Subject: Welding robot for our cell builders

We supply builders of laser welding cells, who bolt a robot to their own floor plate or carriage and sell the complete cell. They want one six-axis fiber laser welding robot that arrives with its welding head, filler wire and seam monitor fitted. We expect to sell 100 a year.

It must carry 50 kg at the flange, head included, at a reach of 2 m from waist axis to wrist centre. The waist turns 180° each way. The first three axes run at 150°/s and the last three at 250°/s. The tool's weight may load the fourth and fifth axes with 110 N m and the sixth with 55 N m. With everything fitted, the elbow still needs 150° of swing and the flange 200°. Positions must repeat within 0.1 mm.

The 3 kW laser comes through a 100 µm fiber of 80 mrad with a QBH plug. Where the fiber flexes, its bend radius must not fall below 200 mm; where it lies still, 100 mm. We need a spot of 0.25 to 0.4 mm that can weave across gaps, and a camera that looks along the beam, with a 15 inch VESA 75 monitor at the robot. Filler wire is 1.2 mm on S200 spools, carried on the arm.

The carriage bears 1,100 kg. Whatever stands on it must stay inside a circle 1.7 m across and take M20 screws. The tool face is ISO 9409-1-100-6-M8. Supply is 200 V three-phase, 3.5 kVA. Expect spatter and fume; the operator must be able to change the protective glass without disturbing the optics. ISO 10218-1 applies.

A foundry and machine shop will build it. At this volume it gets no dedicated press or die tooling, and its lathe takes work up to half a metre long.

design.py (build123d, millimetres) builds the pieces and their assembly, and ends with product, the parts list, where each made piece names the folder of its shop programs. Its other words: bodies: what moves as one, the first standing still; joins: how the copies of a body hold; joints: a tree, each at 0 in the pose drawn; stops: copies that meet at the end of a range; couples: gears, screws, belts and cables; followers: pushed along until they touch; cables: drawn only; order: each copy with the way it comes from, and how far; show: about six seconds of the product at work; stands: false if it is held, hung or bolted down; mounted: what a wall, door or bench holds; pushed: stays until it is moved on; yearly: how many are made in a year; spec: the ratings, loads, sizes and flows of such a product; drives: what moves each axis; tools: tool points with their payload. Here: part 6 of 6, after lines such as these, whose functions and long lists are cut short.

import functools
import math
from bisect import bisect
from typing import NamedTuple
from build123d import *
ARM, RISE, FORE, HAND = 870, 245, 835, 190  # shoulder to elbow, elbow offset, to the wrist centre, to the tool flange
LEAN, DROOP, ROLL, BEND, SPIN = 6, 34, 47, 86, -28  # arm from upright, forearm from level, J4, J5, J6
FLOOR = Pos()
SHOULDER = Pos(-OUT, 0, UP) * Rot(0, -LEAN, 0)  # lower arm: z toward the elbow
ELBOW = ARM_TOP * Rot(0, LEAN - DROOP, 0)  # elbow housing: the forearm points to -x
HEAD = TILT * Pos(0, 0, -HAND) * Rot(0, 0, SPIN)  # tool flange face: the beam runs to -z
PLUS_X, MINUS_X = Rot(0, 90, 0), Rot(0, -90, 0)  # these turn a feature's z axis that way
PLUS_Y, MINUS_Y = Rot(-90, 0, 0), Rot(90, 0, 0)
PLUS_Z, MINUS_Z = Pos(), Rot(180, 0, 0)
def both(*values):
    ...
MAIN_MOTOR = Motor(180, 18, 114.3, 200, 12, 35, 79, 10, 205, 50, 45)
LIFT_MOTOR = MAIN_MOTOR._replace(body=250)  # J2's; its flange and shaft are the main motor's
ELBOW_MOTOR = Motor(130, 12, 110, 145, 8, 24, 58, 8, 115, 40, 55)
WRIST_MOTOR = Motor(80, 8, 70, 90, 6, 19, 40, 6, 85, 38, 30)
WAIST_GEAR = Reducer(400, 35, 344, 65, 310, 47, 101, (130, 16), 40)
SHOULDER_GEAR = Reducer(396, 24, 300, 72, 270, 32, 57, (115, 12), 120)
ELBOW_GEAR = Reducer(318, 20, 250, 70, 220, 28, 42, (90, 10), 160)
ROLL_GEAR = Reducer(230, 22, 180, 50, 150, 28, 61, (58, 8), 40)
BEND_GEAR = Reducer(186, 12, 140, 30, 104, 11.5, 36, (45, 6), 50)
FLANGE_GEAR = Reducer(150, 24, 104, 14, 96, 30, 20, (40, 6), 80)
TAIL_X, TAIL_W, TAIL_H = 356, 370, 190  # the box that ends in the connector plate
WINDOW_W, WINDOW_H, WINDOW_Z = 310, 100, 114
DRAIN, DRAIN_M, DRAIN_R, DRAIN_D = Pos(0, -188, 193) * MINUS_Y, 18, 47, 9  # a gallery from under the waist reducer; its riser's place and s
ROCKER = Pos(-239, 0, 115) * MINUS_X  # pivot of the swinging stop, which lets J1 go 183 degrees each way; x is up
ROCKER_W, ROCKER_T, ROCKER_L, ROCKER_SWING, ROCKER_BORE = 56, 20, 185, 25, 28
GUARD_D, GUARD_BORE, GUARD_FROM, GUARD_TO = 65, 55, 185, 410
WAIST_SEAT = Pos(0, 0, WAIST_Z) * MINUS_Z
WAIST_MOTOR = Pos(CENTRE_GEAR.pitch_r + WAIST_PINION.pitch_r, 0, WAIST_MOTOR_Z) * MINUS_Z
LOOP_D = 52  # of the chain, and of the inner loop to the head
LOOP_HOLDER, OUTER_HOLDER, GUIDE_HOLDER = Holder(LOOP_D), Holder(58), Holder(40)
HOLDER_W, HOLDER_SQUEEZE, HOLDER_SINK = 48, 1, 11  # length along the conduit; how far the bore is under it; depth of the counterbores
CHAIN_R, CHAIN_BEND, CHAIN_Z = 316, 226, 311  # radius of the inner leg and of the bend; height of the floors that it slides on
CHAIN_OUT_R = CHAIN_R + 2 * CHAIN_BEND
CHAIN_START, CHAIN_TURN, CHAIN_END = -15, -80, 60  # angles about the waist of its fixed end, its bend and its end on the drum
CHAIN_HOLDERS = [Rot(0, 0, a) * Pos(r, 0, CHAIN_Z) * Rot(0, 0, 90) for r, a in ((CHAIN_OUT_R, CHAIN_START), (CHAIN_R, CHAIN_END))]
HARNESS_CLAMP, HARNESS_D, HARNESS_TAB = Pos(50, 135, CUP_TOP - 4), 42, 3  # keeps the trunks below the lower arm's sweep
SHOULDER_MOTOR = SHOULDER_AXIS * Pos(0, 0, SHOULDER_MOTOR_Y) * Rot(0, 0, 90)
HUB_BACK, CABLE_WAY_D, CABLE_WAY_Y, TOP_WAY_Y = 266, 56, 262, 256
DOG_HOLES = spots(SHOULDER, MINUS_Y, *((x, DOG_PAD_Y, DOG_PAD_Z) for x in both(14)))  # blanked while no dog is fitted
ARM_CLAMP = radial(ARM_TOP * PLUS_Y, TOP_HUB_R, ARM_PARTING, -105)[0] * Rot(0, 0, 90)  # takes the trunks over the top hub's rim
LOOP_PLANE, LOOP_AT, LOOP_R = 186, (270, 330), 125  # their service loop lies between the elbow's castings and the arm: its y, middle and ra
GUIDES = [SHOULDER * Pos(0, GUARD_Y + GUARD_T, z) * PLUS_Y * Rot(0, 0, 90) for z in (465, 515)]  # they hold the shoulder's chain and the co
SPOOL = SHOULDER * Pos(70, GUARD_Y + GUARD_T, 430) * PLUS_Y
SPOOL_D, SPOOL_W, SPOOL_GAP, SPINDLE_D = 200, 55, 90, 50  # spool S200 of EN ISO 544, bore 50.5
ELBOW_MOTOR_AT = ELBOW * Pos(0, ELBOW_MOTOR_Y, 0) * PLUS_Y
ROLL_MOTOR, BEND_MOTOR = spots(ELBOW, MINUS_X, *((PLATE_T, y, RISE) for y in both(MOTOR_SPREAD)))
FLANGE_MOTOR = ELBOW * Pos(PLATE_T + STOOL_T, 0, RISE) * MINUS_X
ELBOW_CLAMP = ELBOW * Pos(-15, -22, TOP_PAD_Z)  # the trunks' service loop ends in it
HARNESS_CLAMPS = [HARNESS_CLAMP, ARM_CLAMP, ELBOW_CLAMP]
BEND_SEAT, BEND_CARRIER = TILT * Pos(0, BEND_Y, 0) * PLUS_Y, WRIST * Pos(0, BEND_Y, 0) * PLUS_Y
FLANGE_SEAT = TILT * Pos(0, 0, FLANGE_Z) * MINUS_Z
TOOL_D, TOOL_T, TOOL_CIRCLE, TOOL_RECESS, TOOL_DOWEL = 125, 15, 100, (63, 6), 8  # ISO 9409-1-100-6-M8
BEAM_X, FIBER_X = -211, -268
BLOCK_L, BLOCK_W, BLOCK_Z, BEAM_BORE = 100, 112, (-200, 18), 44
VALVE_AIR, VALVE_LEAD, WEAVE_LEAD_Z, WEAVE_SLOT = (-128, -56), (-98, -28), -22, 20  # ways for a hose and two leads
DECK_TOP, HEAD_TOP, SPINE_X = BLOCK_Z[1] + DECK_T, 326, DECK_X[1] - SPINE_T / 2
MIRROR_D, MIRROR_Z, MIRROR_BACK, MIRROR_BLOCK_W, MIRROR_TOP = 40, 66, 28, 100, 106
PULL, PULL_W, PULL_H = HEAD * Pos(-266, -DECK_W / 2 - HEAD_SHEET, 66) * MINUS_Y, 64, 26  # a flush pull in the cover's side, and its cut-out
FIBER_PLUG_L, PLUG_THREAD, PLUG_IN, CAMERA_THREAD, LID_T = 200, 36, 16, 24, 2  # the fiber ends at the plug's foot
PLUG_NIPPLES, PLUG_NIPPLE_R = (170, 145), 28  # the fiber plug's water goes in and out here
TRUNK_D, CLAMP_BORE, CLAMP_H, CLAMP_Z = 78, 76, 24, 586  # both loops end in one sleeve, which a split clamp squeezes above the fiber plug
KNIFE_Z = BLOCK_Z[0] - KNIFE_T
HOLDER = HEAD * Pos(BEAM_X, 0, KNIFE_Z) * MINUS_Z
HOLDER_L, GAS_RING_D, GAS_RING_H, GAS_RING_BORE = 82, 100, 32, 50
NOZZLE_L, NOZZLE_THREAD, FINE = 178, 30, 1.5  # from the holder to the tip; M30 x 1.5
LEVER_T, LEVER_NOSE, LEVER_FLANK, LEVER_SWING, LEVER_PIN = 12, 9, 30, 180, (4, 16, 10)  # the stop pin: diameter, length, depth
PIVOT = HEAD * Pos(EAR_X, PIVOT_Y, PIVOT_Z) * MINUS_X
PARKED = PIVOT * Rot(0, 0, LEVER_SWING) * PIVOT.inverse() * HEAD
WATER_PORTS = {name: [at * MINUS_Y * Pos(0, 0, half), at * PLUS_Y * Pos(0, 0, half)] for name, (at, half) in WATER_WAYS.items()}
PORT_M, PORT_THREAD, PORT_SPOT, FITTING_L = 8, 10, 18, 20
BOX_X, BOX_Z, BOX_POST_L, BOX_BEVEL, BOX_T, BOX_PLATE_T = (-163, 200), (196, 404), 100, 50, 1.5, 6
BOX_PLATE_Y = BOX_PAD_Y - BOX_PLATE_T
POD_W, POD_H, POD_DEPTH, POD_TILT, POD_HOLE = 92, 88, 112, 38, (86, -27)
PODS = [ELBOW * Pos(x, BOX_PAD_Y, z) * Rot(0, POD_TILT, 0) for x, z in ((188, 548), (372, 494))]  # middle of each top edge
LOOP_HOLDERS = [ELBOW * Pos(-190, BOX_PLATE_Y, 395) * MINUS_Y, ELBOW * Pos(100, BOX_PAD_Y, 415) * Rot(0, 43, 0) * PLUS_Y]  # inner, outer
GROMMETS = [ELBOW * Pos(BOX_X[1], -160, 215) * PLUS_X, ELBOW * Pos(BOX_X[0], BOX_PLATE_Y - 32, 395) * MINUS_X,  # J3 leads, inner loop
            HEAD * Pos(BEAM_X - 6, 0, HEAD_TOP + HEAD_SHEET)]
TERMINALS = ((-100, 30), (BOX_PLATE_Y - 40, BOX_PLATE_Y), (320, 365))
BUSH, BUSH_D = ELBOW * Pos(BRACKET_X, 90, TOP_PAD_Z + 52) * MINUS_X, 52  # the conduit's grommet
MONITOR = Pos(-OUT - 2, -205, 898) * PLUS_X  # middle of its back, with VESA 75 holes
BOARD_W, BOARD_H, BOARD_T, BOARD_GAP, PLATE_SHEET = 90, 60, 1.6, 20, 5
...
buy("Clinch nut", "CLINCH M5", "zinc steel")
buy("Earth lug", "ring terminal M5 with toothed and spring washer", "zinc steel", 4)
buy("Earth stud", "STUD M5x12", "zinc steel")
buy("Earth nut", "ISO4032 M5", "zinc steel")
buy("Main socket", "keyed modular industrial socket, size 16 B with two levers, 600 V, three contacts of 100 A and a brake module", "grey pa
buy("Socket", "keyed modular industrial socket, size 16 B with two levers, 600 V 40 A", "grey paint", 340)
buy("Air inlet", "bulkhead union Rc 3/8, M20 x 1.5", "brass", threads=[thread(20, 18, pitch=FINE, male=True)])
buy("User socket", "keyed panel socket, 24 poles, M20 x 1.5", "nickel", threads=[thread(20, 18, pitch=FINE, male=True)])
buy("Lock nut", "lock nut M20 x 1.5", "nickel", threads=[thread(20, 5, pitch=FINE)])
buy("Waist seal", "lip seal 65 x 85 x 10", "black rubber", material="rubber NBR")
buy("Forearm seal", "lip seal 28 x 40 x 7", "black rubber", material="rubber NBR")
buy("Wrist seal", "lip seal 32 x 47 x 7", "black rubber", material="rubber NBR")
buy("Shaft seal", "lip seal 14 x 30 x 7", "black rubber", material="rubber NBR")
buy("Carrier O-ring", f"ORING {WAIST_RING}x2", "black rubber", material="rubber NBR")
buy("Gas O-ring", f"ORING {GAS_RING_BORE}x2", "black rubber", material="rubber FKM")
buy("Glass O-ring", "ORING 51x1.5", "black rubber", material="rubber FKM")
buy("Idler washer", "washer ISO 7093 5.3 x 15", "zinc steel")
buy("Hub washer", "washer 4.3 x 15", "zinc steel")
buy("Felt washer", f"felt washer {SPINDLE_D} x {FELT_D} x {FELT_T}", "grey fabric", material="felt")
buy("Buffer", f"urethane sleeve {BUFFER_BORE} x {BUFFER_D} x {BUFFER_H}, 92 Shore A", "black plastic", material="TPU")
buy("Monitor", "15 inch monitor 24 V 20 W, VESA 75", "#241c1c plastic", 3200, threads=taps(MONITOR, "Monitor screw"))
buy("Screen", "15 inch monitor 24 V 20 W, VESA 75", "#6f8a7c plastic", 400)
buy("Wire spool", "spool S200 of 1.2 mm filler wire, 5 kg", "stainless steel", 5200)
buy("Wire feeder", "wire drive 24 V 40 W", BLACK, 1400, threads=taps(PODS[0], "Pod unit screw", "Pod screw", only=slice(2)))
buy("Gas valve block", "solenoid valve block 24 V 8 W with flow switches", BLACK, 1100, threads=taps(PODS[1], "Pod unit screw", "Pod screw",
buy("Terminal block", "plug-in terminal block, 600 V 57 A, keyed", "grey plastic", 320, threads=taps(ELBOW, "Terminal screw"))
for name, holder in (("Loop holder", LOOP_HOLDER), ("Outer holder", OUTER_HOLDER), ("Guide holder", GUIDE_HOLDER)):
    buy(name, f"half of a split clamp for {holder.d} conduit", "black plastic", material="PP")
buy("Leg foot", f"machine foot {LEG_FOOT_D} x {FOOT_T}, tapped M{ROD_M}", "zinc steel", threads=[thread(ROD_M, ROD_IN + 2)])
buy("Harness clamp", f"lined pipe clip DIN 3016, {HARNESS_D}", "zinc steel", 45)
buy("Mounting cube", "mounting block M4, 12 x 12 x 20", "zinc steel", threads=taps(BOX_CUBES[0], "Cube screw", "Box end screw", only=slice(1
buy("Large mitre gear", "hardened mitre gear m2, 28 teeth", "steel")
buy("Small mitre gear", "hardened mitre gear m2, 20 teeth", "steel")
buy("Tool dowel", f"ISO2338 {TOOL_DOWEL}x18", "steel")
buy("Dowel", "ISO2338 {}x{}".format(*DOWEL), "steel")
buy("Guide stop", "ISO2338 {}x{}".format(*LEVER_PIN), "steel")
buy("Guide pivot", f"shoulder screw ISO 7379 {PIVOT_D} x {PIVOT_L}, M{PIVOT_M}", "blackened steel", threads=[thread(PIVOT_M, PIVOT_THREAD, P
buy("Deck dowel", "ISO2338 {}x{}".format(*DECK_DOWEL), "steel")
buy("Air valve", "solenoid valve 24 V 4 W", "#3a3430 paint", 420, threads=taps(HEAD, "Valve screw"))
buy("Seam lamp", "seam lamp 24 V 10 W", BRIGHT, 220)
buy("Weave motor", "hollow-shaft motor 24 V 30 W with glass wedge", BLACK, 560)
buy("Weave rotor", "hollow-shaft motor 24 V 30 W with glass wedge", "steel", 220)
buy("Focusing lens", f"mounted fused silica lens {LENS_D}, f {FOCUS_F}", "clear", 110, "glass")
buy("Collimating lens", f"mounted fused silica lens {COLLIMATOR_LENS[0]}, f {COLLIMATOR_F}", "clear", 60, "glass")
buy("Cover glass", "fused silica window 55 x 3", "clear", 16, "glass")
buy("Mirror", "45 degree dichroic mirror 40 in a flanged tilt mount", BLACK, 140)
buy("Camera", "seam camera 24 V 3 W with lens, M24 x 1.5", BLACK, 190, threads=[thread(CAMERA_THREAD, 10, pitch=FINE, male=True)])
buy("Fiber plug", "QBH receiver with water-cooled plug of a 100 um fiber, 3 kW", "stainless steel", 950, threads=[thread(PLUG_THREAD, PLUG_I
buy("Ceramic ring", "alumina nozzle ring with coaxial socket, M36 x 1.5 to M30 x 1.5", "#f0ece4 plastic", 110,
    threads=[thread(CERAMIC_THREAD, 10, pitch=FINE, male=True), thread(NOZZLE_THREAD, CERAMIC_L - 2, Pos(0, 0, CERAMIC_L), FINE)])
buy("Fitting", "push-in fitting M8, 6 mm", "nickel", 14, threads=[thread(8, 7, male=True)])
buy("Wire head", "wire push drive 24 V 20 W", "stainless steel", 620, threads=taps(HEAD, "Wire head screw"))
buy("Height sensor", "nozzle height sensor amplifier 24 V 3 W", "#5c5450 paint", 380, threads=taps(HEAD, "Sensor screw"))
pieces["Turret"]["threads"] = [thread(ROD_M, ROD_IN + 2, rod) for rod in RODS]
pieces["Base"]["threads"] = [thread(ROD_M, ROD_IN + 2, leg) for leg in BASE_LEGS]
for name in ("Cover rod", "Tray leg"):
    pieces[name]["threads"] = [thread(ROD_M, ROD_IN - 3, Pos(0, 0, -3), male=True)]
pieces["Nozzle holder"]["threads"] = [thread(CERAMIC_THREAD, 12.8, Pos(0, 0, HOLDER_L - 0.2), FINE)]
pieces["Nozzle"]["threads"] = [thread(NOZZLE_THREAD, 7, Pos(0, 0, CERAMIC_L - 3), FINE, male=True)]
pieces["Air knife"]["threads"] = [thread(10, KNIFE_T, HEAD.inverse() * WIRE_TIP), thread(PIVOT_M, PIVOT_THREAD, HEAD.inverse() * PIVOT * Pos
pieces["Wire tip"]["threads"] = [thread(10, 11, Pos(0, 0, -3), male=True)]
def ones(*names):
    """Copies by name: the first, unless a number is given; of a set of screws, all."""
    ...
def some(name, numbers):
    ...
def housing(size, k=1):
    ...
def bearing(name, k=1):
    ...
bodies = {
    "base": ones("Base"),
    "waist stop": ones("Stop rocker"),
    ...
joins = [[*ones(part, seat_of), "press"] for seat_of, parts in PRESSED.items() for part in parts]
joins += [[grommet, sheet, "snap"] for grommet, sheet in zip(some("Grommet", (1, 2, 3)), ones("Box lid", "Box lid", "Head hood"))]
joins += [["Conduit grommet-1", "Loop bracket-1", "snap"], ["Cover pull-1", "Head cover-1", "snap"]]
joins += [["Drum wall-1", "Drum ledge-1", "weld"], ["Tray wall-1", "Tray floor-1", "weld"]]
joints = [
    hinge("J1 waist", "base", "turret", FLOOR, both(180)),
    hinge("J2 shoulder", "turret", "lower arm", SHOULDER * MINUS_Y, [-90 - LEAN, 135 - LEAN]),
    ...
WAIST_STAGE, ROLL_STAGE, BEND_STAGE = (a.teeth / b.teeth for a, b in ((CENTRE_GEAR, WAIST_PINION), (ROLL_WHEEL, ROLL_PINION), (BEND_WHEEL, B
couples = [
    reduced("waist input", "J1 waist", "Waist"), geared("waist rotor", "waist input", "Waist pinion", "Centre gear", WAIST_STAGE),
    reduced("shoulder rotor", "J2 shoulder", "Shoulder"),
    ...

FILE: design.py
def drive(joint, size, k, ratio, efficiency, limit, speed, **more):
    """The motor's rated torque through the gearing; the controller limits the peak to what the reducer bears."""
    rated = {"Main": 38.2, "Shoulder": 47.7, "Elbow": 9.5, "Wrist": 2.39}[size] * ratio * efficiency
    return {"joint": joint, "by": [f"{size} motor-{k}", f"{size} rotor-{k}"], "rated": round(rated), "peak": limit, "speed": speed, "brake": True, **more}


drives = [
    drive("J1 waist", "Main", 1, WAIST_STAGE * WAIST_GEAR.ratio, 0.72, 7600, 150),
    drive("J2 shoulder", "Shoulder", 1, SHOULDER_GEAR.ratio, 0.85, 9600, 150),
    drive("J3 elbow", "Elbow", 1, ELBOW_GEAR.ratio, 0.85, 3800, 150),
    drive("J4 roll", "Wrist", 1, ROLL_STAGE * ROLL_GEAR.ratio, 0.78, 520, 250),
    drive("J5 bend", "Wrist", 2, BEND_STAGE * BEND_GEAR.ratio, 0.76, 500, 250, **{"with": "J4 roll"}),
    drive("J6 flange", "Wrist", 3, FLANGE_GEAR.ratio, 0.7, 410, 250, **{"with": "J4 roll"}),
    {"joint": "weave rotor", "by": ones("Weave motor", "Weave rotor"), "rated": 0.08, "peak": 0.2, "speed": 18000, "brake": False},
]


def put(place, travel, *names):
    """They come along the place's z axis."""
    return [{"put": [copy for name in names for copy in ([name] if name[0] == "@" else ones(name))], "from": way(place), "travel": travel}]


def first(*names):
    return [{"put": ones(*names)}]


def group(name, *steps):
    return [{"group": name, "steps": sum(steps, [])}]


def screwed(*names, only=None):
    """One step for the screws of a set that point the same way."""
    steps = {}
    for name in names:
        for k, place in enumerate(SCREWS[name].places, 1):
            if only is None or k in only:
                steps.setdefault((name, *way(place)), put(place, SCREWS[name].length + 14))[0]["put"].append(f"{name}-{k}")
    return sum(steps.values(), [])


def each(name, places, travel, start=1):
    return [step for k, place in enumerate(places, start) for step in put(place, travel, f"{name}-{k}")]


def servo(size, k=1):
    return [*housing(size, k), f"{size} rotor-{k}"]


def reducer(name, *steps):
    """The reducer with its O-ring, and what goes on its input."""
    return group(f"{name} reducer", first(f"{name} case", f"{name} carrier", f"{name} input"), put(REDUCERS[name][2] * MINUS_Z, 80, f"{name} O-ring"), *steps)


def with_pinion(name, size, k, place, cap):
    return group(f"{name} motor", first(*servo(size, k)), put(place, 80, f"{name} pinion"), put(place, 10, cap), screwed(f"{name} pinion screw"))


def cross_shaft(k, axis):
    return group(f"cross shaft {k}", first(f"Cross shaft-{k}"), put(axis * MINUS_Z, 22, *bearing("Spur", 2 * k - 1)), put(axis, 25, *bearing("Spur", 2 * k)),
                 keyed(k + 1, f"Small mitre gear-{k + 1}"))


def keyed(k, gear):
    """Key, gear, washer and end screw of a hub in the J6 train."""
    end = HUB_FACES[k - 1]
    return put(end, 15, f"Hub key-{k}") + put(end, 22, gear) + put(end, 5, f"Hub washer-{k}") + screwed("Hub screw", only=[k])


def tube_key(k):
    """It comes along its shaft, and drops into its seat."""
    at = TUBE_KEYS[k - 1]
    return [{"put": [f"Tube key-{k}"], "path": [[3 * v for v in way(at, 1, 0, 0)], [(20 if k == 3 else -20) * v for v in way(at)]]}]


def dowelled(*numbers):
    return [step for k in numbers for step in put(DOWELS[k - 1], 14, f"Dowel-{k}")]


def clipped(k):
    return put(HARNESS_CLAMPS[k - 1], 10, f"Harness clamp-{k}") + screwed("Harness clamp bolt", only=[k])


def clamped(name, screw, place, k=1):
    """A split clamp: the half on the plate, the cap once the conduit is laid in, and both screws."""
    return put(place, 10, f"{name}-{2 * k - 1}") + put(place, 10, f"{name}-{2 * k}") + screwed(screw, only=(2 * k - 1, 2 * k))


def watered(name):
    return each("Fitting", WATER_PORTS[name], 30, 6 + 2 * list(WATER_PORTS).index(name))


def earthed(k):
    return put(EARTHS[k - 1], 10, f"Earth lug-{k}") + screwed("Earth screw", only=[k])


REAR, FRONT, ABOVE, BELOW = FOREARM_AXIS, FOREARM_AXIS * MINUS_Z, HEAD, HEAD * MINUS_Z
order = sum([
    # waist and shoulder; the turret lies upside down on the bench while the base is bolted to it, and both are then turned over by their hoist rings
    group("base", first("Base"), put(FLOOR, 30, "Guard tube"), earthed(1), put(DRAIN, 32, "Drain plug")),
    reducer("Waist", put(FLOOR, 30, "Centre gear"), put(WAIST_SEAT, 5, "Carrier O-ring")),
    group("drum", first("Drum ledge"), put(FLOOR, 10, "Drum wall")), group("tray", first("Tray floor"), put(FLOOR, 10, "Tray wall")),
    group("pedestal", first("Turret"), put(WAIST_SEAT, 150, "Waist seal"), put(WAIST_SEAT, 130, "@Waist reducer"), screwed("Waist case bolt"),
          put(FLOOR, 12, *some("Drum bracket", (1, 2, 3))), screwed("Drum bracket screw"), put(WAIST_SEAT, 160, "@drum"), screwed("Ledge screw"),
          put(WAIST_SEAT, 220, "@base"), screwed("Waist carrier bolt")),
    [{"put": ["@pedestal"]}], each("Grease plug", WAIST_PLUGS, 12), put(ROCKER, 30, "Stop rocker"), put(ROCKER, 60, "Rocker pin"),
    group("connectors", first("Connector plate"), put(PLATE, 30, "Main socket-1", "Main socket-2", "Socket-1", "Socket-2", "Air inlet", "User socket"),
          screwed("Socket screw"), put(PLATE * MINUS_Z, 20, "Lock nut-1", "Lock nut-2"), earthed(2)),
    put(PLATE, 40, "@connectors"), screwed("Connector plate screw"),
    group("battery", first("Battery hatch"), put(MINUS_Z, 10, *some("Board post", (1, 2, 3, 4))), screwed("Board post screw"), put(MINUS_Z, 10, "Battery board"),
          screwed("Board screw")),
    put(FLOOR, 50, "@battery"), screwed("Hatch screw"), clipped(1), earthed(4),
    # the tray goes on once the base is anchored
    [step for k in (1, 2, 3) for step in group(f"leg {k}", first(f"Tray leg-{k + 2}"), put(MINUS_Z, 20, f"Leg foot-{k}"))],
    group("tray on legs", [{"put": ["@tray"]}], *(put(MINUS_Z, 10, f"@leg {k}") for k in (1, 2, 3)), screwed("Tray screw", only=(3, 4, 5))),
    put(FLOOR, 20, "Tray leg-1", "Tray leg-2"), put(MINUS_Y, 420, "@tray on legs"), screwed("Tray screw", only=(1, 2)),
    *(clamped("Loop holder", "Loop holder screw", place, k) for k, place in enumerate(CHAIN_HOLDERS, 2)),
    with_pinion("Waist", "Main", 1, WAIST_MOTOR, "Large end cap"), put(FLOOR, 110, "@Waist motor"), screwed("Waist motor bolt"),
    reducer("Shoulder"), put(PLUS_Y, 120, "@Shoulder reducer"), screwed("Shoulder case bolt"),
    put(MINUS_Y, 90, *servo("Shoulder")), screwed("Shoulder motor bolt"), each("Grease plug", SHOULDER_PLUGS, 12, 3),
    put(PLUS_Y, 55, "Buffer pin-1", "Buffer pin-2"), put(PLUS_Y, 30, "Buffer-1", "Buffer-2"),
    put(PLUS_Y, 40, "Lower arm"), screwed("Shoulder carrier bolt"), earthed(5), clipped(2), each("Blanking screw", DOG_HOLES, 14),
    # elbow and forearm
    reducer("Elbow"), reducer("Roll"), group("forearm", first("Forearm"), put(REAR, 15, "Forearm seal"), dowelled(1)),
    group("elbow", first("Elbow housing"), put(PLUS_Y, 130, "@Elbow reducer"), screwed("Elbow case bolt"), put(MINUS_Y, 70, *servo("Elbow")),
          screwed("Elbow motor bolt"), each("Grease plug", ELBOW_PLUGS, 12, 5), earthed(6), put(FRONT, 140, "@Roll reducer"), screwed("Roll case bolt"),
          put(FRONT, 20, "@forearm"), screwed("Roll carrier bolt"), put(REAR, 60, "Roll wheel")),
    put(MINUS_Y, 40, "@elbow"), screwed("Elbow carrier bolt"),
    group("tube shaft", first("Tube shaft"), put(REAR, 28, *bearing("Tail")), tube_key(3), put(REAR, 22, "Bend wheel"), put(REAR, 10, "Shaft seal")),
    put(REAR, 600, "@tube shaft"),
    # wrist
    group("mitre", first("Large mitre gear-1"), put(REAR, 28, *bearing("Shaft"))),
    group("inner stub", first("Inner stub"), put(FRONT, 220, *bearing("Stub"))),
    group("stubs", first("Outer stub"), put(FRONT, 35, *bearing("Tube")), tube_key(1), put(FRONT, 22, "@mitre"), put(REAR, 235, "Bearing sleeve"),
          put(REAR, 80, *bearing("Sleeve")), put(REAR, 70, "Wrist seal"), put(REAR, 270, "@inner stub"), keyed(1, "Small mitre gear-1")),
    cross_shaft(1, LEFT), cross_shaft(2, COUNTER_AXIS),
    reducer("Bend", tube_key(2), put(LEFT, 25, "Large mitre gear-2")), reducer("Flange", keyed(4, "Small mitre gear-4")),
    group("hand", first("Tilt housing"), each("Grease plug", FLANGE_PLUGS, 16, 11), put(FLANGE_SEAT, 50, "@Flange reducer"), screwed("Flange case bolt"),
          put(BEND_SEAT, 70, "@Bend reducer")),
    group("idler", first("Idler"), put(IDLER_AXIS, 15, *bearing("Spur", 5)), put(IDLER_AXIS * MINUS_Z, 20, "Idler pin")),
    group("cheek", first("Gear case"), put(LEFT * MINUS_Z, 12, *bearing("Cheek")), put(LEFT * MINUS_Z, 50, "@cross shaft 2")),
    group("wrist", first("Wrist body"), put(BEND_SEAT, 125, "@cross shaft 1"), put(REAR, 260, "@stubs"), screwed("Sleeve screw"),
          each("Grease plug", NOSE_PLUGS, 16, 2)),
    put(FRONT, 40, "@wrist"), screwed("Wrist bolt"),
    put(BEND_SEAT, 130, "@hand"), screwed("Bend carrier bolt"), put(BEND_SEAT, 20, "Bend cover"), screwed("Bend case bolt"), each("Grease plug", BEND_PLUGS, 12, 9),
    put(LEFT, 60, "@cheek"), keyed(5, "Wrist spur gear-1"), keyed(6, "Wrist spur gear-2"), put(LEFT, 24, "@idler"),
    put(LEFT, 10, "Idler washer"), screwed("Idler screw"), put(LEFT, 28, "Gear lid"), screwed("Gear case bolt", "Gear lid screw"),
    each("Grease plug", LID_PLUGS, 12, 10), put(LEFT, 45, "Shield", "Strip"), screwed("Shield screw", "Strip screw"),
    put(BELOW, 20, "Tool flange"), screwed("Flange carrier bolt"), put(BELOW, 15, "Tool dowel"),
    # wrist motors
    put(REAR, 640, "Inner shaft"), put(REAR, 160, "Motor plate"), screwed("Motor plate screw"), each("Grease plug", ROLL_PLUGS, 12, 7),
    group("Flange motor", first(*servo("Wrist", 3)), put(FRONT, 40, "Coupling"), put(COUPLING_SCREW, 12, "Set screw-3")),
    put(REAR, 50, "Motor stool"), put(REAR, 80, "@Flange motor"), screwed("Stool bolt"),
    with_pinion("Roll", "Wrist", 1, ROLL_MOTOR, "Small end cap-1"), with_pinion("Bend", "Wrist", 2, BEND_MOTOR, "Small end cap-2"),
    put(REAR, 100, "@Roll motor"), put(REAR, 80, "@Bend motor"), screwed("Wrist motor bolt"),
    # welding head
    group("mount", first("Head neck"), dowelled(2, 3, 4, 5), put(ABOVE, 15, "Head disc"), screwed("Neck bolt")), put(BELOW, 15, "@mount"), screwed("Tool bolt"),
    put(HEAD * MINUS_X, 15, "Head adapter"), screwed("Adapter bolt"), dowelled(6, 7), put(BELOW, 70, "Air valve"), screwed("Valve screw"),
    put(HEAD * PLUS_Y, 10, "Seam lamp"), screwed("Lamp screw"), put(BELOW, 10, "Adapter lid"), screwed("Adapter lid screw"),
    group("nozzle", first("Air knife"), put(ABOVE, 10, "Wire head"), screwed("Wire head screw"), put(BELOW, 20, "Wire tip"), put(BELOW, 10, "Nozzle holder"),
          screwed("Holder screw"), put(BELOW, 40, "Gas O-ring-1"), put(BELOW, 40, "Gas ring"), put(BELOW, 10, "Gas O-ring-2"),
          put(BELOW, 15, "Ceramic ring"), put(BELOW, 15, "Nozzle"), each("Fitting", FITTINGS + [KNIFE_FITTING], 12), watered("Nozzle holder"), put(PIVOT, 14, "Guide stop")),
    group("wire guide", first("Guide lever"), put(ABOVE, 28, "Wire guide"), put(PARKED * LEVER_SCREW, 14, "Set screw-4")),
    group("drawer", first("Drawer"), put(ABOVE, 10, "Glass O-ring"), put(ABOVE, 10, "Cover glass"), put(ABOVE, 10, "Glass ring")),
    group("head cover", first("Head cover"), put(PULL, 15, "Cover pull"), screwed("Pull screw"), put(PULL_NUT, 10, "Pull nut")),
    group("hood", first("Head hood"), put(ABOVE, 10, "Grommet-3")),
    group("deck", first("Deck"), put(ABOVE, 10, "Spine"), screwed("Spine screw"), put(BELOW, 10, "Height sensor"), screwed("Sensor screw")),
    group("mirrors", first("Mirror block"), each("Mirror", MIRRORS, 60), screwed("Mirror screw"), watered("Mirror block")),
    group("collimator", first("Collimator"), put(BELOW, 120, "Collimating lens"), put(BELOW, 100, "Lens spacer"), watered("Collimator")),
    group("optics", first("Focus block"), put(ABOVE, 55, "Weave motor", "Weave rotor"), put(BELOW, 45, "Focusing lens"), each("Set screw", SET_SCREWS, 20), watered("Focus block"),
          put(BELOW, 10, "@nozzle"), screwed("Knife bolt"), put(HEAD * MINUS_Y, 100, "@drawer"), screwed("Drawer screw"),
          put(ABOVE, 12, "Deck dowel-1", "Deck dowel-2"), put(ABOVE, 70, "@deck"),
          put(ABOVE, 310, "@mirrors"), screwed("Mirror block bolt"), put(ABOVE, 10, "@collimator"), screwed("Collimator screw"), put(ABOVE, 15, "Camera"),
          put(HEAD * MINUS_X, 180, "@head cover"), screwed("Head cover screw"), put(ABOVE, 140, "@hood"), screwed("Hood screw"),
          put(ABOVE, 20, "Fiber plug"), put(HEAD * PLUS_X, 70, "Clamp stay"), screwed("Stay bolt"), put(ABOVE, 30, "Conduit clamp"), screwed("Clamp screw"),
          put(HEAD * MINUS_X, 10, "Clamp cap"), screwed("Clamp cap screw")),
    put(HEAD * MINUS_X, 30, "@optics"), screwed("Block bolt"), put(HEAD * PLUS_Y, 40, "@wire guide"), put(PIVOT, 32, "Guide pivot"),
    # boxes and covers
    group("box", first("Box plate"), put(MINUS_Y, 10, *some("Box post", (1, 2, 3, 4)), "Terminal block", "Mounting cube-1", "Mounting cube-2"),
          put(PLUS_Y, 10, "Wire feeder", "Gas valve block"), screwed("Box post screw", "Cube screw", "Terminal screw", "Pod unit screw"),
          earthed(3), put(PLUS_Y, 120, "Pod-1", "Pod-2"), screwed("Pod screw")),
    clipped(3), put(MINUS_Y, 130, "@box"), screwed("Box plate bolt"),
    clamped("Loop holder", "Loop holder screw", LOOP_HOLDERS[0]), clamped("Outer holder", "Outer holder screw", LOOP_HOLDERS[1]),
    group("lid", first("Box lid"), each("Grommet", GROMMETS[:2], 10), put(ELBOW, 15, "Earth stud"), put(LID_LUG, 15, "Earth lug-7"), put(LID_LUG, 12, "Earth nut")),
    put(MINUS_Y, 110, "@lid"), screwed("Box lid screw", "Box end screw"),
    put(ELBOW, 10, "Loop bracket"), screwed("Bracket bolt"), put(BUSH, 10, "Conduit grommet"),
    group("guard", first("Cable guard"), put(SPOOL, 10, "Spindle"), screwed("Spindle screw"),
          *(clamped("Guide holder", "Guide screw", place, k) for k, place in enumerate(GUIDES, 1)), put(SPOOL, 140, "Wire spool"), put(SPOOL, 28, "Felt washer"), put(SPOOL, 25, "Spool collar"),
          put(COLLAR_SCREW, 20, "Collar screw")),
    put(PLUS_Y, 110, "@guard"), screwed("Guard bolt"),
    group("cover end", first("Cover end"), each("Clinch nut", CLINCH_NUTS, 6)),
    group("cover", first("Shoulder cover"), put(MINUS_Z, 10, "Stand plate"), put(FLOOR, 10, "Monitor stand"), screwed("Stand screw"),
          put(MINUS_Y, 30, "@cover end"), screwed("Shoulder cover screw")),
    put(MINUS_Y, 25, *some("Cover rod", (1, 2, 3))), put(MINUS_Y, 385, "@cover"), screwed("Rod screw"),
    put(MINUS_X, 10, "Monitor", "Screen"), screwed("Monitor screw"),
], [])


def cable(d, finish, *runs):
    """Each run is a body, a frame and points in that frame."""
    stops = [(body, (frame * Pos(*p)).position) for body, frame, *points in runs for p in points]
    legs = [b[1] - a[1] for a, b in zip(stops, stops[1:])]
    headings = [(a / a.dot(a) + b / b.dot(b)).normalized() for a, b in zip([legs[0], *legs], [*legs, legs[-1]])]  # along the circle through a point and its neighbours
    return {"d": d, "finish": finish, "through": [[body, [round(v, 1) for v in p], [round(v, 3) for v in h]] for (body, p), h in zip(stops, headings)]}


def tie(loop, k, along=0):
    """A strap round a loop, so far past its point k."""
    body, p, h = loop["through"][k]
    return {"d": loop["d"] + 6, "finish": "black plastic", "through": [[body, [round(a + (along + s) * b, 1) for a, b in zip(p, h)], h] for s in both(6)]}


def sleeved(line, k, d):
    """A line as two: bare up to its point k, and from there in a sleeve of diameter d."""
    return {**line, "through": line["through"][:k + 1]}, {"d": d, "finish": SLEEVE, "through": line["through"][k:]}


def round_waist(*points):
    """Points given by their radius, their angle about the waist and their height."""
    return [(*polar(r, math.radians(angle)), z) for r, angle, z in points]


def through_waist(socket, v, x, y, back=SOCKET_BACK):
    """From the connector plate, so far above a socket's middle, and up the guard tube at (x, y)."""
    u, z = socket[0], WINDOW_Z + socket[1] + v
    return ("base", FLOOR, (TAIL_X + back, u, z), (TAIL_X - 90, u, z), (120, (u + y) / 2, z - 30), (x + 20, y, 124),
            *((x, y, z) for z in (GUARD_FROM, GUARD_FROM + 20, GUARD_TO - 20, GUARD_TO)))


def in_clamp(body, clamp, across, high, way=1):
    """Through a harness clamp, so far from its middle."""
    return body, clamp * Pos(-HARNESS_D / 2 - 14, 0, HARNESS_D / 2 + 7), *((across, way * along, high) for along in both(10))


def in_holder(body, holder, place, way=1):
    return body, place, *((way * along, 0, holder.middle) for along in both(HOLDER_W / 2))


def past_shoulder(x, y):
    """From the harness clamp to the shoulder's axis, in the sector that the lower arm never sweeps."""
    return "turret", FLOOR, (x - 25, 235, 420 + y), (x - 85, 320, 420 + y), (x - 175, 372 + y, 465), (x - 260, 378 + y, 560)


def past_elbow(across, high):
    """The trunks cross the arm's plane over its top hub, clamped to the arm, so the arm never sweeps them. From there a service loop of 1.15 m lies in the gap
    beside the elbow; at the far end of J3's range it is wound half round the reducer's case, and 1.05 m of it are needed."""
    _, rim, *_ = held = in_clamp("lower arm", ARM_CLAMP, across, high, -1)
    (x, z), y, bow = LOOP_AT, LOOP_PLANE - 8 - across, []
    for k in range(5):  # the bundle twists half a turn on the way, and leans away from the arm
        offset = complex(across, high) * 1j ** (k / 2)
        u, v = polar(LOOP_R - offset.imag, math.radians(45 * k - 90))
        bow.append((x + u, LOOP_PLANE - 2 * k + offset.real, z + v))
    return [("lower arm", rim, (across, 70 + high, -70), (across, 52 + 0.7 * high, 0.7 * high - 18)), held,
            ("lower arm", rim, (15 + 0.7 * across, 0.7 * across - 45, high + 2), (52, across - 60, high + 8), (90, across - 61, high + 18)),
            ("elbow", ELBOW, *bow, (60, y, 432 + high), (0.7 * across - 18, y - 32 + 0.3 * across, 420 + high), (across - 50, 76, 411 + high)),
            in_clamp("elbow", ELBOW_CLAMP, across, high, -1)]


def through_arm(x, y, *end):
    """From the guard tube through the harness clamp into the shoulder's hub, up inside the lower arm, and past the elbow into its box;
    to the terminal block, if no other end is given."""
    across, high = 0.7 * x, -0.85 * y
    return [("turret", FLOOR, (across + 2, 24 + y / 2, 443 + high), (across + 8, 70, 459 + high)), in_clamp("turret", HARNESS_CLAMP, across, high), past_shoulder(x, -y),
            ("lower arm", SHOULDER, (x, 335 + y, 0), (x, CABLE_WAY_Y + y + 12, 70), (x, CABLE_WAY_Y + y, 130), (x, CABLE_WAY_Y + y, 200), (x, 285 + y, 430),
             (x, 268 + y, 640), (x, TOP_WAY_Y + y + 5, 700), (x, TOP_WAY_Y + y + 4, 785), (x + 4, 290 + y, ARM - 10)), *past_elbow(across, high),
            ("elbow", ELBOW, (2 * x - 50, -112, 421), *(end or [(2 * x - 50, -152, 405), (2 * x - 50, -169, TERMINALS[2][1])]))]


def sockets(motor):
    """The last two points of a motor's power lead, and of its encoder lead."""
    ends = ((0.72 * motor.side, 0.16 * motor.side - motor.body), (0.18 * motor.side + 36, -motor.body - motor.brake - motor.encoder / 2))
    return [[(x + 12 + 0.1 * motor.side, 0, z), (x, 0, z)] for x, z in ends]


def into_pod(pod, x, y):
    """Up through its open bottom."""
    return ("elbow", pod, (x, y, -POD_H - 14), (x, y, POD_BOX[2][0]))


def from_port(name, side):
    """The first two points of a water hose at a block's left (0) or right (1) port."""
    return "head", WATER_PORTS[name][side], (0, 0, FITTING_L), (0, 0, FITTING_L + 2)


def to_port(name, side):
    body, port, *points = from_port(name, side)
    return body, port, *points[::-1]


def from_lug(body, lug):
    return body, lug, (18, 0, 4.6), (26, 0, 7)


RUBBER, SLEEVE, HOSE, AIR, EARTH, GAS = "black rubber", "#f4efec fabric", "#e8dccb plastic", "#2f6fb5 plastic", "#5f9a3a plastic", "#1f8a7c plastic"
WATER = "#dfe3e0 plastic"
MAIN_POWER, MAIN_SIGNAL = sockets(MAIN_MOTOR)
LIFT_POWER, LIFT_SIGNAL = sockets(LIFT_MOTOR)
ELBOW_POWER, ELBOW_SIGNAL = sockets(ELBOW_MOTOR)
SIGNALS, (BOX_IN, BOX_OUT) = SOCKETS[3], TERMINALS[0]
GAS_R, GAS_Z = GAS_RING_D / 2 + 17, KNIFE_Z - HOLDER_L + GAS_RING_H / 2  # the mouths of the gas fittings
LOOP_Y = BOX_PLATE_Y - 32
TRUNK = cable(TRUNK_D, SLEEVE, ("head", HEAD, (FIBER_X + 6, 0, 716), (FIBER_X, 0, 650), (FIBER_X, 0, CLAMP_Z), (FIBER_X, 0, CLAMP_Z - CLAMP_H - 2)))
OUTER_LOOP = cable(OUTER_HOLDER.d, SLEEVE, in_holder("elbow", OUTER_HOLDER, LOOP_HOLDERS[1], -1),
                   ("elbow", ELBOW, (-45, -85, 590), (-175, -25, 795), (-250, 35, 875), (-330, 100, 960), (-440, 200, 1030), (-515, 265, 1055), (-725, 435, 1030), (-760, 460, 1005)),
                   ("head", HEAD, (-55, -115, 995), (-140, -65, 915), (-228, -28, 805), (FIBER_X - 4, -12, 700)))
INNER_LOOP = cable(LOOP_D, SLEEVE, in_holder("elbow", LOOP_HOLDER, LOOP_HOLDERS[0], -1),
                   ("elbow", ELBOW, (-330, -165, 450), (-480, -95, 615), (-590, 130, 830), (-625, 245, 855), (-700, 415, 815)),
                   ("head", HEAD, (-10, -15, 895), (-135, 6, 846), (-212, 16, 775), (FIBER_X + 14, 12, 700)))
ELBOW_LEAD = cable(12, RUBBER, ("elbow", ELBOW, (BOX_OUT, -172, 328), (78, -178, 312), (150, -162, 218), (BOX_X[1] - 12, -160, 211), (BOX_X[1] + 8, -160, 211),
                                (245, -165, 180), (238, -158, 118), (185, -125, 58)), ("elbow", ELBOW_MOTOR_AT, *ELBOW_POWER))
CHAIN_MIDDLE, BEND_AT = CHAIN_Z + LOOP_D / 2, Rot(0, 0, CHAIN_TURN) * Pos(CHAIN_R + CHAIN_BEND, 0, CHAIN_Z + LOOP_D / 2)
CHAIN = cable(LOOP_D, "black plastic", in_holder("base", LOOP_HOLDER, CHAIN_HOLDERS[0], -1),
              ("base", FLOOR, *round_waist(*((CHAIN_OUT_R, angle, CHAIN_MIDDLE) for angle in range(CHAIN_START - 11, CHAIN_TURN + 2, -8)))),
              ("base", BEND_AT, *((*polar(CHAIN_BEND, math.radians(-angle)), 0) for angle in range(0, 170, 20))),
              ("turret", FLOOR, *round_waist(*((CHAIN_R, angle, CHAIN_MIDDLE) for angle in range(CHAIN_TURN + 12, CHAIN_END - 10, 12)))),
              in_holder("turret", LOOP_HOLDER, CHAIN_HOLDERS[1]))
# Across J2 the conduit is a closed round chain of 1.12 m, whose links stop at a bend of 200
SHOULDER_CHAIN = cable(GUIDE_HOLDER.d, "black plastic", ("turret", CHAIN_HOLDERS[1], *((x, 0, LOOP_HOLDER.middle) for x in (HOLDER_W / 2, HOLDER_W))),
                       ("turret", FLOOR, (-28, 374, 350), (-193, 435, 408), (-263, 452, 466)), ("lower arm", SHOULDER, (-52, 451, -16), (-42, 420, 167), (-6, 391, 348)),
                       *(("lower arm", guide, (HOLDER_W / 2, 0, GUIDE_HOLDER.middle)) for guide in GUIDES))
CONDUIT = cable(GUIDE_HOLDER.d, RUBBER, in_holder("lower arm", GUIDE_HOLDER, GUIDES[1], -1), ("lower arm", SHOULDER, (30, 385, 660), (40, 385, 770), (0, 395, ARM)),
                ("elbow", ELBOW, (-76, 418, 120), (-195, 378, 182), (-285, 275, 208), (-322, 160, 275), (-262, 93, 395)), ("elbow", BUSH, (0, 0, 10), (0, 0, -10)),
                ("elbow", ELBOW, (40, 84, 485), (195, 115, 488), (355, 132, 442), (432, 80, 312), (355, -24, 215), (223, -99, 267)),
                in_holder("elbow", OUTER_HOLDER, LOOP_HOLDERS[1], -1))
# Supply rails, all from the controller's cabinet, where each is fused, through the base's sockets. Its two-channel stop circuit cuts amplifiers and brake rail.
#   200 V three-phase, one servo amplifier an axis: J1 100 A peak and J2 at least that, as its motor's maker asks (8 mm2, a main socket each), J3 40 A (2.5 mm2), J4 to J6 17 A (1.25 mm2)
#   24 V 4 A brakes, one relay output an axis, in each motor's power lead
#   5 V 1.2 A encoders, one serial input an axis, in each motor's signal lead; 3.3 V from the battery board when the controller is off
#   24 V 6 A user rail, 24 conductors: wire feeder, valves, monitor and, by the inner loop, weave motor, camera, lamp, height sensor and wire head
#   J1 and J2 have leads of their own; J3 to J6 go by the two trunks to the elbow's terminal block, and by short leads from there.
#   Earth runs in each power lead to its motor. Base (for the site's conductor), connector plate, turret, lower arm, elbow housing, box plate and lid have a lug.
#   Fiber, cooling water, shielding gas and wire come by the conduit outside the arm and the outer loop; air comes by the 3/8 inch line inside and the inner loop.
# On the centre line the fiber bends to a radius of 226 in the waist's chain, 200 in the shoulder's, and 110 beside the elbow, where it lies still. The ties that hold the harness in the links are not drawn
cables = [
    cable(16, RUBBER, through_waist(SOCKETS[0], 0, 9, -16), ("turret", FLOOR, (0, -45, 500), (40, -130, 590), (240, -130, 601), (325, -55, 601)),
          ("turret", WAIST_MOTOR, *MAIN_POWER)),

    cable(8, RUBBER, through_waist(SIGNALS, 16, 20, 0), ("turret", FLOOR, (15, -20, 520), (20, -110, 670), (190, -110, 702), (255, -40, 702)), ("turret", WAIST_MOTOR, *MAIN_SIGNAL)),
    cable(16, RUBBER, through_waist(SOCKETS[1], 0, -9, -16), ("turret", FLOOR, (-20, -60, 480), (-100, -160, 460), (-230, -200, 415), (-295, -193, 448)),
          ("turret", SHOULDER_MOTOR, *LIFT_POWER)),
    cable(8, RUBBER, through_waist(SIGNALS, -16, -20, 0), ("turret", FLOOR, (-30, -40, 510), (-100, -190, 500), (-250, -290, 490)), ("turret", SHOULDER_MOTOR, *LIFT_SIGNAL)),
    cable(18, RUBBER, through_waist(SOCKETS[2], 0, 0, 0), *through_arm(0, -12)),
    cable(14, RUBBER, through_waist(SIGNALS, 0, 9, 16), *through_arm(13, 9)),
    cable(12, AIR, through_waist(AIR_INLET, 0, -9, 16, BULKHEAD_BACK), *through_arm(-13, 9, (-88, -155, 414), (-128, LOOP_Y, 401), (BOX_X[0] - 3, LOOP_Y, 399))),
    cable(8, RUBBER, ("elbow", ELBOW, (BOX_IN, LOOP_Y, 345), (-122, LOOP_Y, 360), (-142, LOOP_Y, 386), (BOX_X[0] - 3, LOOP_Y, 389))),  # user conductors, into the inner loop
    cable(8, RUBBER, ("base", PLATE, (*USER_SOCKET, BULKHEAD_BACK), (12, 27, -40), (65, 25, -60), (SIGNALS[0] - 6, 27, -44), (SIGNALS[0] + 6, 30, SOCKET_BACK))),  # and into the signal trunk
    cable(8, RUBBER, through_waist(SIGNALS, -30, -19, 12),
          ("turret", FLOOR, (-45, 0, 500), (-75, -110, 590), (-150, -200, 700), (-172, -245, 762), (-235, -300, 778), (-256, -338, 815), (-262, -342, 852),
           (MONITOR.position.X, -340, 874))),  # monitor
    *(cable(d, RUBBER, ("base", BOARD_AT, (*plug, BOARD_T + top), (plug[0] + 4, plug[1], 24)),
            ("base", PLATE, (plug[0] + 8, 20, -out), (SIGNALS[0] - 36, 22, -out), (SIGNALS[0] - 10, v, -52), (SIGNALS[0] - 8, v, SOCKET_BACK)))
      for d, plug, top, v, out in zip((4, 5), BOARD_PLUGS, (7, 6), (36, 28), (80, 72))),  # from the battery board to the signal socket
    # earth: connector plate, box plate, lid, turret to lower arm, and elbow housing
    cable(5, EARTH, from_lug("base", EARTHS[1]), ("base", PLATE, (-21, -28, -24), (-44, -33, -48), (SOCKETS[0][0] + 16, -33, -44), (SOCKETS[0][0], -33, SOCKET_BACK))),
    cable(5, EARTH, from_lug("elbow", EARTHS[2]), ("elbow", ELBOW, (-2, -154, 302), (0, -156, TERMINALS[2][0]))),
    cable(5, EARTH, from_lug("elbow", LID_LUG), ("elbow", ELBOW, (30, -166, 420), (18, -168, TERMINALS[2][1]))),
    cable(6, EARTH, from_lug("turret", EARTHS[3]), ("turret", FLOOR, (31, 109, 424)), in_clamp("turret", HARNESS_CLAMP, 15, 5), past_shoulder(34, -4),
          ("lower arm", SHOULDER, (18, 315, -10), (8, 250, 6), (0, 224, -12)), ("lower arm", EARTHS[4], (18, 0, 4.6))),
    cable(5, EARTH, from_lug("elbow", EARTHS[5]), ("elbow", ELBOW, (84, 25, 76), (92, -12, 92), (72, -62, 132), (78, -110, 185), (86, -129.5, 230), (86, -130, 292), (78, -146, 318),
                                                   (BOX_OUT + 20, -160, 325), (BOX_OUT, -162, 324))),
    ELBOW_LEAD, tie(ELBOW_LEAD, 7),
    cable(8, RUBBER, ("elbow", ELBOW, (BOX_OUT, -172, 339), (86, -184, 322), (155, -162, 229), (BOX_X[1] - 12, -160, 221), (BOX_X[1] + 8, -160, 221), (256, -178, 194),
                       (246, -164, 118), (178, -148, 66), (135, -140, 20)),
          ("elbow", ELBOW_MOTOR_AT, *ELBOW_SIGNAL)),
    *(cable(d, RUBBER, ("elbow", ELBOW, (BOX_OUT, -148 - 8 * j, 330 + 7 * k), (66 + 12 * j, -154 - 8 * j, 330 + 7 * k), (86 + 14 * j, -136, 336 + 3 * k),
                        (90 + 14 * j, -110, 340 + 2 * k)), ("elbow", motor, *end))
      for k, motor in enumerate((ROLL_MOTOR, FLANGE_MOTOR, BEND_MOTOR)) for j, (d, end) in enumerate(zip((8, 6), sockets(WRIST_MOTOR)))),
    *(cable(6, RUBBER, ("elbow", ELBOW, (BOX_OUT, -168, z + 14), (92, -172, z + 4), (114, -140, z), (118, -96, z - 2), *past), into_pod(pod, 0, 96))  # wire feeder, gas valves
      for pod, z, past in zip(PODS, (344, 336), ([(122, -50, 372), (118, -40, 430)], [(160, -50, 350), (200, -40, 398), (262, -40, 402)]))),
    # the process conduit: from the floor through the chains of waist and shoulder, through two clamps on the lower arm, and sleeved from the elbow's axis on
    cable(GUIDE_HOLDER.d, RUBBER, ("base", FLOOR, *round_waist(*((CHAIN_OUT_R, *at) for at in ((50, 20), (35, 32), (21, 130), (9, 272), (-4, 336))))),
          ("base", CHAIN_HOLDERS[0], (HOLDER_W / 2, 0, LOOP_HOLDER.middle))),
    CHAIN, SHOULDER_CHAIN,
    *sleeved(CONDUIT, 4, 44),
    # the wire, from the spool into the conduit, out of it to the feeder, and in its liner along the outer loop; the gas, to its valves and on into that loop
    cable(5, HOSE, ("lower arm", SPOOL, (5.5 - SPOOL_D / 2, 0, SPOOL_GAP + SPOOL_W / 2)), ("lower arm", SHOULDER, (-22, 474, 540), (8, 428, 660), (40, 392, 760))),
    cable(6, HOSE, ("elbow", ELBOW, (90, 92, 490), (128, 20, 440)), into_pod(PODS[0], 20, 76)),
    cable(5, HOSE, ("elbow", PODS[0], (POD_BOX[0][0], *POD_HOLE), (-70, *POD_HOLE)), ("elbow", ELBOW, (-60, -45, 720), (-245, 35, 912), (-330, 100, 994), (-515, 265, 1086), (-790, 480, 1030)),
          ("head", HEAD, (-255, -110, 985), (-345, -25, 840), (-330, 0, 720), (FIBER_X - 32, 0, CLAMP_Z + 50))),
    cable(6, HOSE, ("elbow", ELBOW, (290, -70, 228), (300, -64, 330)), into_pod(PODS[1], 20, 76)),
    cable(8, GAS, ("elbow", ELBOW, (-92, -88, 610), (-82, -112, 525), (-40, -112, 468), (40, -55, 445), (150, -45, 400), (250, -45, 400)), into_pod(PODS[1], -20, 76)),
    OUTER_LOOP, INNER_LOOP, TRUNK, *(tie(OUTER_LOOP, *at) for at in ((3,), (3, 36), (5,), (6,), (7,), (8,), (9,), (10,))), tie(INNER_LOOP, 4), tie(TRUNK, 1, -30),
    cable(12, "#d9c9a8 fabric", ("elbow", ELBOW, (-515, 265, 1055), (-590, 130, 830))),  # strap between the loops
    # down the head's back, each side of the clamp's stay: wire and its drive's lead, air and its valve's lead, the leads of weave motor and lamp, gas to three ports, and the water's return
    *(cable(d, finish, ("head", HEAD, (FIBER_X + 22, y / 3, CLAMP_Z + 80), (FIBER_X + 60, 0.55 * y + math.copysign(14, y), CLAMP_Z), (-184, y, 470), (-152, y, 350), (-146, y, 230),
                        (-142, y, 110), *rest))
      for d, finish, y, rest in (
          (8, HOSE, -63, [(-140, -82, 10), (-190, -84, -28), (-262, -80, -80), (-325, -40, -112), (-335, -18, -136)]),
          (5, HOSE, -54, [(-130, -78, 0), (-185, -84, -48), (-256, -78, -104), (-305, -44, -146), (-315, -26, -160)]),
          (10, AIR, -44, [(-128, -52, 0), (*VALVE_AIR, -60), (*VALVE_AIR, VALVE_BOX[2][1])]),
          (5, RUBBER, -34, [(-108, -30, 10), (*VALVE_LEAD, -60), (*VALVE_LEAD, VALVE_BOX[2][1] - 1)]),
          (14, "#b9aaa0 fabric", -22, [(-118, -6, 28), (-131, 0, -9), (BEAM_X + BLOCK_L / 2, 0, WEAVE_LEAD_Z)]),
          (8, RUBBER, 20, [(-120, 60, 0), (-90, 88, -70), (-85, 88, -120)]),
          (6, HOSE, -72, [(-150, -92, -10), (-160, -96, -160), (-185, -118, -265), (BEAM_X, -92, GAS_Z), (BEAM_X, -GAS_R, GAS_Z)]),
          (6, HOSE, 50, [(-128, 84, -20), (-135, 92, -170), (-110, 50, -262), (-118, 0, GAS_Z), (BEAM_X + GAS_R, 0, GAS_Z)]),
          (6, HOSE, 34, [(-140, 70, 0), (-170, 96, -150), (-200, 110, -270), (BEAM_X, 90, GAS_Z), (BEAM_X, GAS_R, GAS_Z)]),
          (6, WATER, 42, [(-134, 77, -10), (-152, 88, -160), (-176, 82, -240), (BEAM_X + 21, 58, KNIFE_Z - 37), (BEAM_X + 21, 38, KNIFE_Z - 37)]))),
    # under the clamp: the fiber, and the water, from the fiber plug through the hood's grommet to collimator, mirror block, focus block and nozzle holder
    cable(12, RUBBER, ("head", HEAD, (FIBER_X, 0, CLAMP_Z - CLAMP_H)), ("head", PLUG_AT, (0, 0, FIBER_PLUG_L))),
    cable(6, WATER, ("head", HEAD, (FIBER_X, 28, CLAMP_Z - CLAMP_H)), ("head", PLUG_AT, *((0, PLUG_NIPPLE_R + y, PLUG_NIPPLES[0] + z) for y, z in ((20, 40), (23, 16), (4, 0), (0, 0))))),
    cable(6, WATER, ("head", PLUG_AT, *((0, PLUG_NIPPLE_R + y, PLUG_NIPPLES[1]) for y in (0, 2))),
          ("head", HEAD, (FIBER_X + 3, 64, 447), (-245, 20, 375), (BEAM_X - 12, 0, HEAD_TOP + 12), (BEAM_X - 12, 0, HEAD_TOP - 14), (-247, 39, 229), (-282, 70, 168), (-294, 67, 131)),
          to_port("Collimator", 1)),
    cable(6, WATER, from_port("Collimator", 0), ("head", HEAD, (-296, -62, 107), (-292, -74, 76), (-277, -70, 47)), to_port("Mirror block", 0)),
    cable(6, WATER, from_port("Mirror block", 1), ("head", HEAD, (-271, 65, 33), (-272, 73, 19), (-262, 82, -30), (-249, 80, -74)), to_port("Focus block", 1)),
    cable(6, WATER, from_port("Focus block", 0), ("head", HEAD, (-235, -92, -113), (-230, -85, -191), (-197, -71, -249)), to_port("Nozzle holder", 0)),
    cable(6, HOSE, ("head", HEAD, (-112, -44, VALVE_BOX[2][0]), (-116, -52, -190), (-150, -92, -222), (-195, -104, -214), (BEAM_X, -92, -211), (BEAM_X, -76, -211))),  # air, to the knife
    cable(4, RUBBER, ("head", CERAMIC_AT, (38, 0, 6), (58, 0, 4)), ("head", HEAD, (-268, 72, -275), (-280, 72, -200), (-293, 46, -130), (-295, 40, SENSOR_BOX[2][0]))),  # nozzle to sensor
    # through the hood's grommet: gas to the fourth port, and the leads of camera and height sensor
    cable(6, HOSE, ("head", HEAD, (FIBER_X + 30, -8, CLAMP_Z - 24), (BEAM_X - 9, -5, HEAD_TOP + 20), (BEAM_X - 9, -6, HEAD_TOP - 20), (-240, -56, 190), (FIBER_X + 8, -68, 70),
                    (FIBER_X - 11, -72, 0), (-269, -68, -80), (-245, -70, -200), (-262, -40, -270), (-292, -10, GAS_Z), (BEAM_X - GAS_R, 0, GAS_Z))),
    cable(6, RUBBER, ("head", HEAD, (BEAM_X, 0, MIRROR_TOP + 110), (BEAM_X - 2, 0, HEAD_TOP + 20), (FIBER_X + 34, 0, CLAMP_Z - 24))),
    cable(5, RUBBER, ("head", HEAD, (FIBER_X + 30, 8, CLAMP_Z - 24), (BEAM_X - 9, 5, HEAD_TOP + 20), (BEAM_X - 9, 6, HEAD_TOP - 20), (-245, 60, 180),
                      (FIBER_X - 12, 68, 60), (FIBER_X - 12, 68, 0), (-288, 78, -34), (-300, SENSOR_BOX[1][1], -50))),
]

product = {
    "name": "Six-axis fiber laser welding robot",
    "yearly": 100,
    "pieces": pieces,
    "bodies": bodies,
    "joins": joins,
    "joints": joints,
    "couples": couples,
    "stops": [{"joint": "waist stop", "at": at, "between": ones("Stop rocker", "Base")} for at in (0, 2 * ROCKER_SWING)]
    + [{"joint": "wire guide", "at": at, "between": ones("Guide lever", "Guide stop")} for at in (0, LEVER_SWING)],
    "followers": [{"joint": "waist stop", "between": ones("Stop rocker", "Turret"), "pushed": True}],
    "drives": drives,
    "tools": [{"on": "Tool flange-1", "at": xyz(HEAD), "payload_kg": 50}],
    "cables": cables,
    "order": order,
    "show": [
        {"move": {"J1 waist": 70, "J2 shoulder": 2, "J3 elbow": -6, "J4 roll": -ROLL, "J6 flange": -SPIN}, "seconds": 1.3},
        {"move": {"J2 shoulder": 14, "J3 elbow": -7, "J5 bend": -50}, "seconds": 0.7},
        {"move": {"J1 waist": 15, "weave rotor": 3600}, "seconds": 2.2, "steady": True},
        {"move": {"J2 shoulder": -8, "J3 elbow": 6, "J5 bend": 0}, "seconds": 0.8},
        {"move": {"J1 waist": 0, "J2 shoulder": 0, "J3 elbow": 0, "J4 roll": 0, "J6 flange": 0}, "seconds": 1},
    ],
    "stands": False,
    "mounted": ["Base-1"],
    "spec": {
        "grams": 911000,
        "volts": 200, "watts": 3500,
        "mates": [["Tool flange-1", f"PCD {TOOL_CIRCLE}"]],
        "flows": [{"of": "shielding gas", "bar": 0.2, "in": xyz(FITTINGS[0], 0, 0, 15), "out": xyz(HOLDER, 0, 0, HOLDER_L + NOZZLE_L - 3), "bore": 2.5},
                  *({"of": "water", "bar": 4, "in": xyz(a, 0, 0, 15), "out": xyz(b, 0, 0, 15), "bore": 3.5} for a, b in WATER_PORTS.values())],
    },
}
